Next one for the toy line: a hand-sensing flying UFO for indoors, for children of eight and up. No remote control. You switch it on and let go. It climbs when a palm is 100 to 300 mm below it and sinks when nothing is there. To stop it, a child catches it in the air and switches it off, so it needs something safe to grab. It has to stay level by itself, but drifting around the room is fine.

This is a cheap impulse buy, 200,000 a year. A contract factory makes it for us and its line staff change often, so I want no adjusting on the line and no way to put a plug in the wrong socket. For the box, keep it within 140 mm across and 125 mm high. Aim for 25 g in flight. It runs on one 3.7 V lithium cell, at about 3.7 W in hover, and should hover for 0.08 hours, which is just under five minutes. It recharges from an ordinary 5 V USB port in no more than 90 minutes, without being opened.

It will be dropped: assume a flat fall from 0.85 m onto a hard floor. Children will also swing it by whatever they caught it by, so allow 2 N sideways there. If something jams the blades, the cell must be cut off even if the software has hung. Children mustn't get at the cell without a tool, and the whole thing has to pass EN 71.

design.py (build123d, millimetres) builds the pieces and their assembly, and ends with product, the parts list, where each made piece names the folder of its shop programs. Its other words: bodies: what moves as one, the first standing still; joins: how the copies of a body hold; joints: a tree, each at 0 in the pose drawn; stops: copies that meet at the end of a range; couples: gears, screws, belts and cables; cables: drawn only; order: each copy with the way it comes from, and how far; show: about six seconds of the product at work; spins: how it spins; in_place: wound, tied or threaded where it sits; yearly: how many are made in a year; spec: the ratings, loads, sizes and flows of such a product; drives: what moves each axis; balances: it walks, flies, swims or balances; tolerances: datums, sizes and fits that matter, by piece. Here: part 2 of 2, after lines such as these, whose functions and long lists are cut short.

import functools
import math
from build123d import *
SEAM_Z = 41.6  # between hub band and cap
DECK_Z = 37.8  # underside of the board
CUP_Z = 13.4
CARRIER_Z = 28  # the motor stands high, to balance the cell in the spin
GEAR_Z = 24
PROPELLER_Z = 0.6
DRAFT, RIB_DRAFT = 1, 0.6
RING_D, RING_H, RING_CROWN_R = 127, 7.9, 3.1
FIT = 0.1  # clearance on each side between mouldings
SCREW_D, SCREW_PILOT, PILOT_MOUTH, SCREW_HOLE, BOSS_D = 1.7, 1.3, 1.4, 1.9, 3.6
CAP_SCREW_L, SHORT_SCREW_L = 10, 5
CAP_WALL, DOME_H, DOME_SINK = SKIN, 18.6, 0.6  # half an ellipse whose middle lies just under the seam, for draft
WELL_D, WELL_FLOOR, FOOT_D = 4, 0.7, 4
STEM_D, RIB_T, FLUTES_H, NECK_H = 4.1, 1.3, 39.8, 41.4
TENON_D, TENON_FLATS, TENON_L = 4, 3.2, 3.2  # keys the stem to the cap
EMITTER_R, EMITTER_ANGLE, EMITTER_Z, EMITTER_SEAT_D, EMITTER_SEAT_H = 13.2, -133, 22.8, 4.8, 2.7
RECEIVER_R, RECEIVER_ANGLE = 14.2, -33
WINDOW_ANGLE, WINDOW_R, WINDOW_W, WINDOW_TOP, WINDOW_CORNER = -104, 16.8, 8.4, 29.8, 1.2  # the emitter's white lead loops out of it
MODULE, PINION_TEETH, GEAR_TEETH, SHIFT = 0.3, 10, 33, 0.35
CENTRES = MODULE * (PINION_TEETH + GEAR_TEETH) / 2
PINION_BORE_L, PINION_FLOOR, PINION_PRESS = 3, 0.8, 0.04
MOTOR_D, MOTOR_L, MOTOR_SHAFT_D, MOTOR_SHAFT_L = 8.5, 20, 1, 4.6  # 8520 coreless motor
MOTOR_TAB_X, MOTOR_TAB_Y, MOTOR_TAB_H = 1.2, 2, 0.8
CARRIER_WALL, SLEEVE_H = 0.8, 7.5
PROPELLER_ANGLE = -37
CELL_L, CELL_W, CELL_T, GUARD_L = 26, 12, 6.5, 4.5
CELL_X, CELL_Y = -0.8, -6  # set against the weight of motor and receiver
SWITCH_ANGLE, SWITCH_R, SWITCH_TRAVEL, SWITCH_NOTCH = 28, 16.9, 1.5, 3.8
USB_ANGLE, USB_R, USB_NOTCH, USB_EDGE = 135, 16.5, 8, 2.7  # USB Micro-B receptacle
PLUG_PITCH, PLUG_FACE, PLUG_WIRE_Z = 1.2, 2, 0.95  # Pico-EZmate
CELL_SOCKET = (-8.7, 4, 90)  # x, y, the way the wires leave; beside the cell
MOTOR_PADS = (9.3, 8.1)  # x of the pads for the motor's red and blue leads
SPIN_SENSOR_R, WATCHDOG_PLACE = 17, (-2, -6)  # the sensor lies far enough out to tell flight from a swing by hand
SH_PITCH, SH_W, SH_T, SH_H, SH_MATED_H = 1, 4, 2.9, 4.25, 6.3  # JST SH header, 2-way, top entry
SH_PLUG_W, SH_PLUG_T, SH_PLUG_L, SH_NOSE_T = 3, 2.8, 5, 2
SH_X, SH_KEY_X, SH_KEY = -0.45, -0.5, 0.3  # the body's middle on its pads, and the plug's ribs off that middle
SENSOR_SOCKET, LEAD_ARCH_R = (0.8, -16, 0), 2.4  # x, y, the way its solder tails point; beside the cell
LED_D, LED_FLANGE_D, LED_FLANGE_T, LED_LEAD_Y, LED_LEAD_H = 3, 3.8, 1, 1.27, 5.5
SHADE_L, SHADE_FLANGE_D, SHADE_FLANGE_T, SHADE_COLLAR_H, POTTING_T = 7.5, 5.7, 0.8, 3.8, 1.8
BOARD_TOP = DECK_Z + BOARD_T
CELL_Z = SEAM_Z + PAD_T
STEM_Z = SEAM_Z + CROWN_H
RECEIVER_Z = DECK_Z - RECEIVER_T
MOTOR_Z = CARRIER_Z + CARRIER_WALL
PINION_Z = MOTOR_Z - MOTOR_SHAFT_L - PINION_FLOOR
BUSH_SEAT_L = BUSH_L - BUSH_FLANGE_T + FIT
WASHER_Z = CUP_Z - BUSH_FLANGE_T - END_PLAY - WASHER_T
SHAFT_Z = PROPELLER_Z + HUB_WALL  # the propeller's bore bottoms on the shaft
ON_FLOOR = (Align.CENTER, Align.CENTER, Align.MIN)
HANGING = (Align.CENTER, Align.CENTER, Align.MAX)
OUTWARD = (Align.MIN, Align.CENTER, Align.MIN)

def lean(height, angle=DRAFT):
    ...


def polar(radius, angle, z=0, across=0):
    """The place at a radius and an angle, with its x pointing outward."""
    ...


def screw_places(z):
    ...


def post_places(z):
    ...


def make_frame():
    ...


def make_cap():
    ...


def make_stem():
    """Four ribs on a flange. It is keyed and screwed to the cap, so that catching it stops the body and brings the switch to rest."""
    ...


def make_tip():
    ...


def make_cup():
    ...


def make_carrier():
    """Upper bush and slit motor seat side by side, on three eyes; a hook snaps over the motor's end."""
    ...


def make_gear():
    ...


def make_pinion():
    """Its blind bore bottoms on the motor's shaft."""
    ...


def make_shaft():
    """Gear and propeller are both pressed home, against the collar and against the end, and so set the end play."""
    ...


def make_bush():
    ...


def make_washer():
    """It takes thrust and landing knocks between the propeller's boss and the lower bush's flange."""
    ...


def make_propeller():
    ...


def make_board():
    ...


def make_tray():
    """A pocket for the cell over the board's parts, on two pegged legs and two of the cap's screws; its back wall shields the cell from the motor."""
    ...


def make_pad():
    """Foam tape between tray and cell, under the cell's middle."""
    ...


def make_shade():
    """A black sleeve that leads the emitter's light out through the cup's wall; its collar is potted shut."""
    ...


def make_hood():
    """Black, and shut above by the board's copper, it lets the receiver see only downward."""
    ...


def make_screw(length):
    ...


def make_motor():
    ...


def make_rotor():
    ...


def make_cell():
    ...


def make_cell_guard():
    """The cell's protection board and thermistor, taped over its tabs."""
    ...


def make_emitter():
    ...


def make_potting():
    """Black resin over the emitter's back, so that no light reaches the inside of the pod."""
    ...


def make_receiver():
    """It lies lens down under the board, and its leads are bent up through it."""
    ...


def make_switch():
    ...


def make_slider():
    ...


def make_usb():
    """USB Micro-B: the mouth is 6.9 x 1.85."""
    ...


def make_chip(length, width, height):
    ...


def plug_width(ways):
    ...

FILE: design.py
def make_socket(ways):
    """The plug drops in from above; a key in the back wall polarises it."""
    with BuildPart() as socket:
        with Locations((-2, 0)):
            Box(4.5, plug_width(ways) + 1.2, 1.4, align=OUTWARD)
        with Locations((-1.5, 0, 0.25)):
            Box(1.5 + PLUG_FACE, plug_width(ways) - 0.04, 2, align=OUTWARD, mode=Mode.SUBTRACT)
            Box(0.5, 0.5, 1.15, align=OUTWARD)
        with Locations((0, 0, 0.4)):
            Box(3, ways * PLUG_PITCH, 2, align=OUTWARD, mode=Mode.SUBTRACT)
    return socket.part


def make_plug(ways):
    with BuildPart() as plug:
        with Locations((-1.5, 0, 0.25)):
            Box(1.5 + PLUG_FACE, plug_width(ways), 1.3, align=OUTWARD)
            Box(0.55, 0.6, 1.3, align=OUTWARD, mode=Mode.SUBTRACT)
    return plug.part


def make_sensor_socket():
    """JST SH, so that the cell's plug and the emitter's can't be swapped; a groove in each end wall polarises it."""
    with BuildPart() as socket:
        with Locations((SH_X, 0)):
            Box(SH_T, SH_W, SH_H, align=ON_FLOOR)
        with Locations((SH_X, 0, SH_MATED_H - SH_PLUG_L)):
            Box(SH_NOSE_T + FIT, SH_PLUG_W - 0.04, SH_PLUG_L, align=ON_FLOOR, mode=Mode.SUBTRACT)
        chamfer(socket.faces().sort_by(Axis.Z)[-1].inner_wires()[0].edges(), 0.2)
        with Locations((SH_X + SH_KEY_X, 0, SH_MATED_H - SH_PLUG_L)):
            Box(SH_KEY + FIT, SH_PLUG_W + 2 * SH_KEY, SH_PLUG_L, align=ON_FLOOR, mode=Mode.SUBTRACT)
    return socket.part


def make_sensor_plug():
    with BuildPart() as plug:
        with Locations((SH_X, 0, SH_MATED_H)):
            Box(SH_NOSE_T, SH_PLUG_W, SH_PLUG_L, align=HANGING)
            chamfer(plug.edges().group_by(Axis.Z)[0], 0.2)
            Box(SH_PLUG_T, SH_PLUG_W, SH_MATED_H - SH_H - FIT, align=HANGING)
            with Locations((SH_KEY_X, 0)):
                Box(SH_KEY, SH_PLUG_W + 2 * SH_KEY - FIT, SH_PLUG_L - FIT, align=HANGING)
    return plug.part


def on_board(x, y, angle):
    return Pos(x, y, BOARD_TOP) * Rot(0, 0, angle)


motor_place = Pos(0, CENTRES, MOTOR_Z)
cell_place = Pos(CELL_X, CELL_Y, CELL_Z)
shade_place = polar(EMITTER_R, EMITTER_ANGLE, EMITTER_Z)
emitter_place = shade_place * Pos(0, 0, SHADE_FLANGE_T)
receiver_place = polar(RECEIVER_R, RECEIVER_ANGLE, RECEIVER_Z)
switch_place = polar(SWITCH_R, SWITCH_ANGLE, BOARD_TOP)

if __name__ == "__main__":
    bush, cap_screw, short_screw = make_bush(), make_screw(CAP_SCREW_L), make_screw(SHORT_SCREW_L)
    assembly = Compound(children=[
        Location() * make_frame(),  # Frame-1
        Pos(0, 0, CUP_Z) * make_cup(),  # Cup-1
        Pos(0, 0, SEAM_Z) * make_cap(),  # Cap-1
        *[place * cap_screw for place in screw_places(SEAM_Z + WELL_FLOOR)],  # Cap screw
        Pos(0, 0, STEM_Z) * make_stem(),  # Stem-1
        Pos(0, 0, STEM_Z + NECK_H) * make_tip(),  # Stem tip-1
        Pos(0, 0, STEM_Z - TENON_L - CAP_WALL) * Rot(180, 0, 0) * short_screw,  # Stem screw-1
        Pos(0, 0, CARRIER_Z) * make_carrier(),  # Carrier-1
        *[place * short_screw for place in post_places(CARRIER_Z + CARRIER_WALL)],  # Carrier screw
        Pos(0, 0, CUP_Z) * bush,  # Bush-1
        Pos(0, 0, CARRIER_Z) * bush,  # Bush-2
        Pos(0, 0, SHAFT_Z) * make_shaft(),  # Shaft-1
        Pos(0, 0, WASHER_Z) * make_washer(),  # Thrust washer-1
        Pos(0, 0, GEAR_Z) * Rot(0, 0, 90 + 180 / GEAR_TEETH) * make_gear(),  # Gear-1
        Pos(0, 0, PROPELLER_Z) * Rot(0, 0, PROPELLER_ANGLE) * make_propeller(),  # Propeller-1
        motor_place * make_motor(),  # Motor-1
        motor_place * make_rotor(),  # Motor rotor-1
        Pos(0, CENTRES, PINION_Z) * Rot(0, 0, -90) * make_pinion(),  # Pinion-1
        shade_place * make_shade(),  # Emitter shade-1
        emitter_place * make_emitter(),  # Emitter-1
        emitter_place * make_potting(),  # Emitter potting-1
        receiver_place * make_receiver(),  # Receiver-1
        receiver_place * make_hood(),  # Receiver hood-1
        Pos(0, 0, DECK_Z) * make_board(),  # Board-1
        switch_place * make_switch(),  # Switch-1
        switch_place * Pos(0, -SWITCH_TRAVEL / 2) * make_slider(),  # Switch slider-1
        polar(USB_R, USB_ANGLE, BOARD_TOP) * make_usb(),  # Charging socket-1
        on_board(*CELL_SOCKET) * make_socket(3),  # Cell socket-1
        on_board(*CELL_SOCKET) * make_plug(3),  # Cell plug-1
        polar(SPIN_SENSOR_R, 0, BOARD_TOP) * make_chip(2, 2, 1),  # Spin sensor-1
        Pos(*WATCHDOG_PLACE, BOARD_TOP) * make_chip(2.9, 2.8, 1.1),  # Watchdog-1
        on_board(*SENSOR_SOCKET) * make_sensor_socket(),  # Sensor socket-1
        on_board(*SENSOR_SOCKET) * make_sensor_plug(),  # Sensor plug-1
        Pos(0, 0, SEAM_Z) * make_tray(),  # Cell tray-1
        Pos(CELL_X, CELL_Y, SEAM_Z) * make_pad(),  # Cell pad-1
        cell_place * make_cell(),  # Cell-1
        cell_place * make_cell_guard(),  # Cell protection-1
    ])


# Leads


def at(place, point, way):
    """A station of a lead: a point and its direction, both given on a placed piece."""
    start, ahead = ((place * Pos(p)).position for p in (Vector(point), Vector(point) + Vector(way)))
    return ["body", [round(c, 2) for c in start], [round(c, 2) for c in ahead - start]]


def from_plug(socket_at, pin, ways=2):
    return at(on_board(*socket_at), (PLUG_FACE, (pin - (ways + 1) / 2) * PLUG_PITCH, PLUG_WIRE_Z), (1, 0, 0))


def from_sensor_plug(pin):
    """Up out of the plug, and over in an arch toward the board's open front."""
    top = on_board(*SENSOR_SOCKET) * Pos(SH_X - LEAD_ARCH_R, (pin - 1.5) * SH_PITCH, SH_MATED_H)
    return [at(top, (LEAD_ARCH_R, 0, 0), (0, 0, 1)), at(top, (0, 0, LEAD_ARCH_R), (-1, 0, 0)), at(top, (-LEAD_ARCH_R, 0, 0), (0, 0, -1))]


def lead(colour, *stations, d=0.7):
    return {"d": d, "finish": f"{colour} plastic", "through": list(stations)}


def cell_lead(colour, pin):
    """A loop of 25 mm behind the tray, so that the plug is put in and taken out with the cell in its place."""
    start = from_plug(CELL_SOCKET, pin, 3)
    x, y, z = start[1]
    tab_x = (GUARD_L - CELL_L) / 2 + (2 - pin) * PLUG_PITCH
    return lead(colour, start, at(Pos(), (x, y + 5.5, z + 5.5), (0, 0, 1)), at(Pos(), ((x + CELL_X + tab_x) / 2, y + 1.5, z + 10), (-0.2, -1, 0)),
                at(cell_place, (tab_x, CELL_W / 2 - 0.2, CELL_T / 2), (0, -1, 0)))


def motor_lead(colour, pin):
    """Up from its pad on the board, beside the motor, and down on its tab in an arch."""
    side, outer = 2 * pin - 3, 2 - pin
    x, y, top = MOTOR_PADS[pin - 1], CENTRES + MOTOR_TAB_Y, MOTOR_Z + MOTOR_L + MOTOR_TAB_H
    return lead(colour, at(Pos(), (x, y, BOARD_TOP), (0, 0, 1)), at(Pos(), (x, y, BOARD_TOP + 3.5), (0, 0, 1)), at(Pos(), (x - 0.8, y - 0.3, top - 1 + outer), (-0.3, 0, 1)),
                at(Pos(), (3.8 - 1.5 * outer, y - 0.3, top + 2.5 + 1.2 * outer), (-1, 0, 0)),
                at(motor_place, (side * MOTOR_TAB_X, MOTOR_TAB_Y, MOTOR_L + MOTOR_TAB_H), (0, 0, -1)))


def emitter_leads():
    """Both have slack to lift the plug. The white one's is pushed out through the cup's open window as a loop, with nothing to thread."""
    window, half = Rot(0, 0, WINDOW_ANGLE), WINDOW_W / 2 - 0.9
    white = [at(window, (17.2, -0.3, 36.5), (0, 0, -1)), at(window, (17.7, half - 0.3, 30.3), (0.1, 0.3, -1)), at(window, (18.5, half, 25.6), (0, 0, -1)),
             at(window, (18.2, 0, 21.6), (0, -1, 0)), at(window, (18.5, -half, 25.6), (0, 0, 1)), at(window, (17.6, -half, 30.3), (-0.15, -0.05, 1)),
             at(window, (14.8, -4.3, 32.7), (-1, -0.35, 0)), at(emitter_place, (0, LED_LEAD_Y, LED_LEAD_H + 0.8), (0, 0, -1))]
    black = [at(Pos(), (-7.5, -14.8, 39.8), (-1, 0.15, 0)), at(Pos(), (-11.3, -13.6, 36.8), (-0.2, 0.3, -1)), at(Pos(), (-10.9, -10.6, 34.2), (0.2, 1, -0.6))]
    return [lead("black", *from_sensor_plug(2), *black, at(emitter_place, (0, -LED_LEAD_Y, LED_LEAD_H), (0, 0, -1))),
            lead("white", *from_sensor_plug(1), *white, at(emitter_place, (0, LED_LEAD_Y, LED_LEAD_H), (0, 0, -1)), d=0.8)]


RED, BLACK = "#f5321e plastic", "#1c1416 plastic"
MOTOR = "coreless motor 8520, 3.7 V 3 W, 40000 rpm, with 1 mm shaft and solder tabs"
CELL = "lithium-polymer cell 3.7 V 100 mAh, 25C discharge (50C pulse), 1C charge, with 10k thermistor and protection board that trips at 2.5 A"
SWITCH = "side slide switch SPDT, 6.7 x 2.6, 0.3 A, 3 mm knob"
UP, DOWN = [0, 0, 1], [0, 0, -1]

product = {
    "name": "Hand-sensing flying UFO",
    "yearly": 200000,
    "pieces": {
        "Frame": {"folder": "frame", "material": "PP", "finish": RED},
        "Cup": {"folder": "cup", "material": "PP", "finish": RED},
        "Cap": {"folder": "cap", "material": "PP", "finish": RED},
        "Stem": {"folder": "stem", "material": "PA6", "finish": RED},
        "Stem tip": {"folder": "stem_tip", "material": "PA6", "finish": RED},
        "Propeller": {"folder": "propeller", "material": "PA6", "finish": BLACK},
        "Carrier": {"folder": "carrier", "material": "PA6-GF30", "finish": "black plastic"},
        "Gear": {"folder": "gear", "material": "PA6", "finish": "white plastic"},
        "Pinion": {"folder": "pinion", "material": "acetal (POM)", "finish": "white plastic"},
        "Shaft": {"folder": "shaft", "material": "stainless steel 304", "finish": "stainless steel"},
        "Thrust washer": {"folder": "thrust_washer", "material": "stainless steel 304", "finish": "stainless steel"},
        "Emitter shade": {"folder": "emitter_shade", "material": "PA6", "finish": "black plastic"},
        "Receiver hood": {"folder": "receiver_hood", "material": "PA6", "finish": "black plastic"},
        "Cell tray": {"folder": "cell_tray", "material": "PA6", "finish": RED},
        "Cell pad": {"folder": "cell_pad", "material": "foam", "finish": "black foam"},
        "Board": {"folder": "board", "material": "FR4", "finish": "green plastic"},
        "Cap screw": {"bought": f"TAPPING {SCREW_D}x{CAP_SCREW_L}"},
        "Carrier screw": {"bought": f"TAPPING {SCREW_D}x{SHORT_SCREW_L}"},
        "Stem screw": {"bought": f"TAPPING {SCREW_D}x{SHORT_SCREW_L}"},
        "Bush": {"bought": "oil-filled sintered bronze bush 1.5 x 3 x 2.5 with flange 5 x 0.5", "material": "sintered bronze", "finish": "bronze", "grams": 0.13},
        "Motor": {"bought": MOTOR, "material": "steel", "finish": "nickel", "grams": 4.4},
        "Motor rotor": {"bought": MOTOR, "material": "steel", "finish": "steel", "grams": 0.2},
        "Cell": {"bought": CELL, "finish": "aluminium", "grams": 2.5},
        "Cell protection": {"bought": CELL, "finish": "#c8861a plastic", "grams": 0.3},
        "Emitter": {"bought": "infrared LED 3 mm 940 nm, 1.3 V 35 mA 0.05 W", "material": "epoxy", "finish": "clear", "grams": 0.1},
        "Emitter potting": {"bought": "black opaque epoxy potting resin", "material": "epoxy", "finish": "black plastic", "grams": 0.03},
        "Receiver": {"bought": "infrared receiver TSOP38238, 38 kHz, 2.5 to 5.5 V", "material": "epoxy", "finish": "black plastic", "grams": 0.25},
        "Switch": {"bought": SWITCH, "finish": "nickel", "grams": 0.06},
        "Switch slider": {"bought": SWITCH, "finish": "black plastic", "grams": 0.01},
        "Charging socket": {"bought": "USB Micro-B receptacle 5 V 1.8 A", "finish": "nickel", "grams": 0.2},
        "Cell socket": {"bought": "Pico-EZmate header 3-way 2.5 A", "material": "nylon", "finish": "black plastic", "grams": 0.04},
        "Spin sensor": {"bought": "3-axis accelerometer LIS2DH12, 16 g range, 2 x 2 x 1", "material": "epoxy", "finish": "black plastic", "grams": 0.01},
        "Sensor socket": {"bought": "JST SH header BM02B-SRSS-TB 2-way 1 A", "material": "nylon", "finish": "white plastic", "grams": 0.06},
        "Cell plug": {"bought": "Pico-EZmate plug 3-way 2.5 A", "material": "nylon", "finish": "white plastic", "grams": 0.03},
        "Watchdog": {"bought": "watchdog timer with latched output, 1 s, 2 to 5.5 V, SOT-23-8", "material": "epoxy", "finish": "black plastic", "grams": 0.02},
        "Sensor plug": {"bought": "JST SH plug SHR-02V-S 2-way 1 A", "material": "nylon", "finish": "white plastic", "grams": 0.03},
    },
    "bodies": {
        "body": ["Frame-1", "Cup-1", "Cap-1", "Cap screw-1", "Cap screw-2", "Cap screw-3", "Stem-1", "Stem tip-1", "Stem screw-1", "Carrier-1",
                 "Carrier screw-1", "Carrier screw-2", "Carrier screw-3", "Bush-1", "Bush-2", "Motor-1", "Emitter shade-1", "Emitter-1", "Emitter potting-1",
                 "Receiver-1", "Receiver hood-1", "Board-1", "Switch-1", "Charging socket-1", "Cell socket-1", "Cell plug-1", "Spin sensor-1", "Watchdog-1",
                 "Sensor socket-1", "Sensor plug-1", "Cell tray-1", "Cell pad-1", "Cell-1", "Cell protection-1"],
        "propeller": ["Shaft-1", "Gear-1", "Thrust washer-1", "Propeller-1"],
        "motor rotor": ["Motor rotor-1", "Pinion-1"],
        "slider": ["Switch slider-1"],
    },
    "joins": [
        ["Bush-1", "Cup-1", "press"], ["Bush-2", "Carrier-1", "press"], ["Motor-1", "Carrier-1", "press"], ["Motor-1", "Carrier-1", "snap"],
        ["Gear-1", "Shaft-1", "press"], ["Propeller-1", "Shaft-1", "press"], ["Pinion-1", "Motor rotor-1", "press"],
        ["Emitter shade-1", "Cup-1", "press"], ["Emitter-1", "Emitter shade-1", "glue"], ["Emitter potting-1", "Emitter-1", "glue"],
        ["Receiver hood-1", "Board-1", "glue"], ["Stem tip-1", "Stem-1", "glue"],
        ["Cell pad-1", "Cell tray-1", "glue"], ["Cell-1", "Cell pad-1", "glue"],  # the tape's own adhesive, which peels
        ["Cell protection-1", "Cell-1", "solder"],  # the cell's maker welds its tabs and tapes it
        *([f"{part}-1", "Board-1", "solder"] for part in ("Switch", "Charging socket", "Cell socket", "Sensor socket", "Spin sensor", "Watchdog", "Receiver")),
        *([f"{part} plug-1", f"{part} socket-1", "press"] for part in ("Cell", "Sensor")),  # friction locks, undone by hand
    ],
    "joints": [
        {"name": "propeller", "type": "hinge", "on": "body", "moves": "propeller", "at": [0, 0, (CUP_Z + CARRIER_Z) / 2], "axis": DOWN},
        {"name": "motor shaft", "type": "hinge", "on": "body", "moves": "motor rotor", "at": [0, CENTRES, MOTOR_Z], "axis": DOWN},
        {"name": "switch", "type": "slide", "on": "body", "moves": "slider", "at": list(switch_place.position), "axis": list(polar(1, SWITCH_ANGLE + 90).position), "range": [0, SWITCH_TRAVEL]},
    ],
    "stops": [{"joint": "switch", "at": end, "between": ["Switch slider-1", "Switch-1"]} for end in (0, SWITCH_TRAVEL)],
    "couples": [{"follows": "motor shaft", "drive": "propeller", "ratio": -GEAR_TEETH / PINION_TEETH, "between": ["Pinion-1", "Gear-1"]}],
    # Hover takes 2.8 mN m at 6,800 rpm, of which the body turns back 950. Through 3.3 to 1 at 88% the motor gives 3 mN m
    # at 1.3 A, and 4 at 1.75 A on a full cell; half spent, the cell still lifts nearly 1.3 times the weight. Worked out, not flown.
    "drives": [{"joint": "propeller", "by": ["Motor-1", "Motor rotor-1"], "rated": 0.003, "peak": 0.004, "speed": 45000, "brake": False}],
    "balances": True,
    "spins": {"axis": UP, "at": [0, 0, 0]},  # the propeller's reaction turns the whole flyer the other way
    # Rails: VBAT, 3.7 V from the cell behind its protection and the resettable fuse F1, 1 A in hover and 1.8 A in a climb. VCC, the same
    # behind Q2, which the slide switch turns on, so that OFF cuts motor and logic. VBUS, 5 V 0.1 A from USB to the charger U2 (1C).
    # A blocked motor would draw 4 A: the cell's protection opens at 2.5 A, the rating of cell and plug, within 10 ms, and closes again
    # when the switch is turned off; F1 stands behind it. Neither needs U1, which ramps the start to stay under that current.
    # Watchdog: U5, fed through the slide switch and not through Q2; if U1's pulses stop, it opens Q2 within 1 s and latches until OFF.
    # Spin sensor: U4, on 3 V from its own regulator; below 90 m/s2, from 5 s after ON, U1 stops the motor until OFF.
    # Cell: red and black leads to J1, and a yellow one from its thermistor to U2. Motor: pulsed by Q1, red and blue leads soldered to the board.
    # Emitter: pulsed by Q3, white and black leads to J4. Receiver: U3, soldered to the board, its output to U1, which also
    # reads VBUS (no start while charging) and a stall. U1's firmware is not part of this design.
    "cables": [cell_lead("red", 1), cell_lead("yellow", 2), cell_lead("black", 3), motor_lead("red", 1), motor_lead("blue", 2), *emitter_leads()],
    "order": [
        {"group": "motor", "steps": [
            {"put": ["Motor-1", "Motor rotor-1"]},
            {"put": ["Pinion-1"], "from": DOWN, "travel": 5},
        ]},
        {"group": "carrier", "steps": [
            {"put": ["Carrier-1"]},
            {"put": ["Bush-2"], "from": DOWN, "travel": 5},
        ]},
        {"group": "shaft", "steps": [
            {"put": ["Shaft-1"]},
            {"put": ["Gear-1"], "from": DOWN, "travel": 30},
        ]},
        {"group": "emitter", "steps": [  # the emitter comes with its leads and plug on
            {"put": ["Emitter shade-1"]},
            {"put": ["Emitter-1"], "from": UP, "travel": 10},
            {"put": ["Emitter potting-1"], "in_place": "poured"},
        ]},
        {"group": "board", "steps": [
            {"put": ["Board-1"]},
            {"put": ["Switch-1", "Switch slider-1"], "from": UP, "travel": 5},
            {"put": ["Charging socket-1", "Cell socket-1", "Sensor socket-1", "Spin sensor-1", "Watchdog-1"], "from": UP, "travel": 5},
            {"put": ["Receiver-1"], "from": DOWN, "travel": 5},
            {"put": ["Receiver hood-1"], "from": DOWN, "travel": 8},
        ]},
        {"group": "cell", "steps": [
            {"put": ["Cell tray-1"]},
            {"put": ["Cell pad-1"], "from": UP, "travel": 10},
            {"put": ["Cell-1", "Cell protection-1"], "from": UP, "travel": 10},
        ]},
        {"group": "lid", "steps": [
            {"put": ["Cap-1"]},
            {"put": ["Stem-1"], "from": UP, "travel": 10},
            {"put": ["Stem screw-1"], "from": DOWN, "travel": 25},
            {"put": ["Stem tip-1"], "from": UP, "travel": 6},
        ]},
        {"put": ["Cup-1"]},
        {"put": ["Bush-1"], "from": DOWN, "travel": 5},
        {"put": ["@shaft"], "from": UP, "travel": 40},
        {"put": ["Thrust washer-1"], "from": DOWN, "travel": 15},
        {"put": ["Propeller-1"], "from": DOWN, "travel": 15},  # pressed home, with the shaft's collar on an anvil
        {"put": ["@carrier"], "from": UP, "travel": 20},
        {"put": ["Carrier screw-1", "Carrier screw-2", "Carrier screw-3"], "from": UP, "travel": 30},
        {"put": ["@emitter"], "from": UP, "travel": 25},
        {"put": ["Frame-1"], "from": UP, "travel": 55},
        {"put": ["@motor"], "from": UP, "travel": 30},  # the board hangs on its leads, and follows
        {"put": ["@board"], "from": UP, "travel": 20},
        {"put": ["Sensor plug-1"], "from": UP, "travel": 5},
        {"put": ["@cell"], "from": UP, "travel": 15},
        {"put": ["Cell plug-1"], "from": UP, "travel": 5},
        {"put": ["@lid"], "from": UP, "travel": 15},
        {"put": ["Cap screw-1", "Cap screw-2", "Cap screw-3"], "from": UP, "travel": 30},
    ],
    "show": [
        {"move": {"switch": SWITCH_TRAVEL}, "seconds": 0.6},
        {"move": {"propeller": 720, "spin": 100}, "seconds": 1.6},
        {"move": {"propeller": 3600, "spin": 500}, "seconds": 3.4, "steady": True},
        {"move": {"switch": 0}, "seconds": 0.6},
    ],
    # Friction alone holds the pinion, both bushes and the emitter's shade, and keeps the motor from turning, so the steel that forms these fits is ground to suit.
    "tolerances": {"Pinion": {"features": [{"at": [0, 0, PINION_FLOOR + PINION_BORE_L / 2], "size": [-0.03, 0.03]}]},
                   "Carrier": {"features": [{"at": [0, CENTRES, SLEEVE_H / 2], "size": [-0.06, 0.03]},
                                            {"at": [0, 0, BUSH_SEAT_L / 2], "size": [-0.045, 0.025]}]},
                   "Cup": {"features": [{"at": [0, 0, BUSH_SEAT_L / 2], "size": [-0.05, 0.02]},
                                        {"at": list((shade_place * Pos(0, 0, -CUP_Z - EMITTER_SEAT_H / 2)).position), "size": [-0.07, 0.01]}]},
                   "Emitter shade": {"features": [{"at": [EMITTER_SEAT_D / 2 - lean(SHADE_L / 2, RIB_DRAFT), 0, -SHADE_L / 2], "size": [-0.01, 0.07]}]}},
    "spec": {"grams": 25, "size": [RING_D, RING_D, None], "volts": 3.7, "watts": 3.7, "run_hours": 0.08,
             "loads": [{"on": "Propeller-1", "newtons": 0.45, "way": UP},  # full thrust, on the blades
                       {"on": "Thrust washer-1", "newtons": 200, "way": UP},  # for a millisecond, in a flat fall onto the hub from 0.85 m
                       {"on": "Stem tip-1", "newtons": 2, "way": [1, 0, 0]}]},  # swung by the stem
}
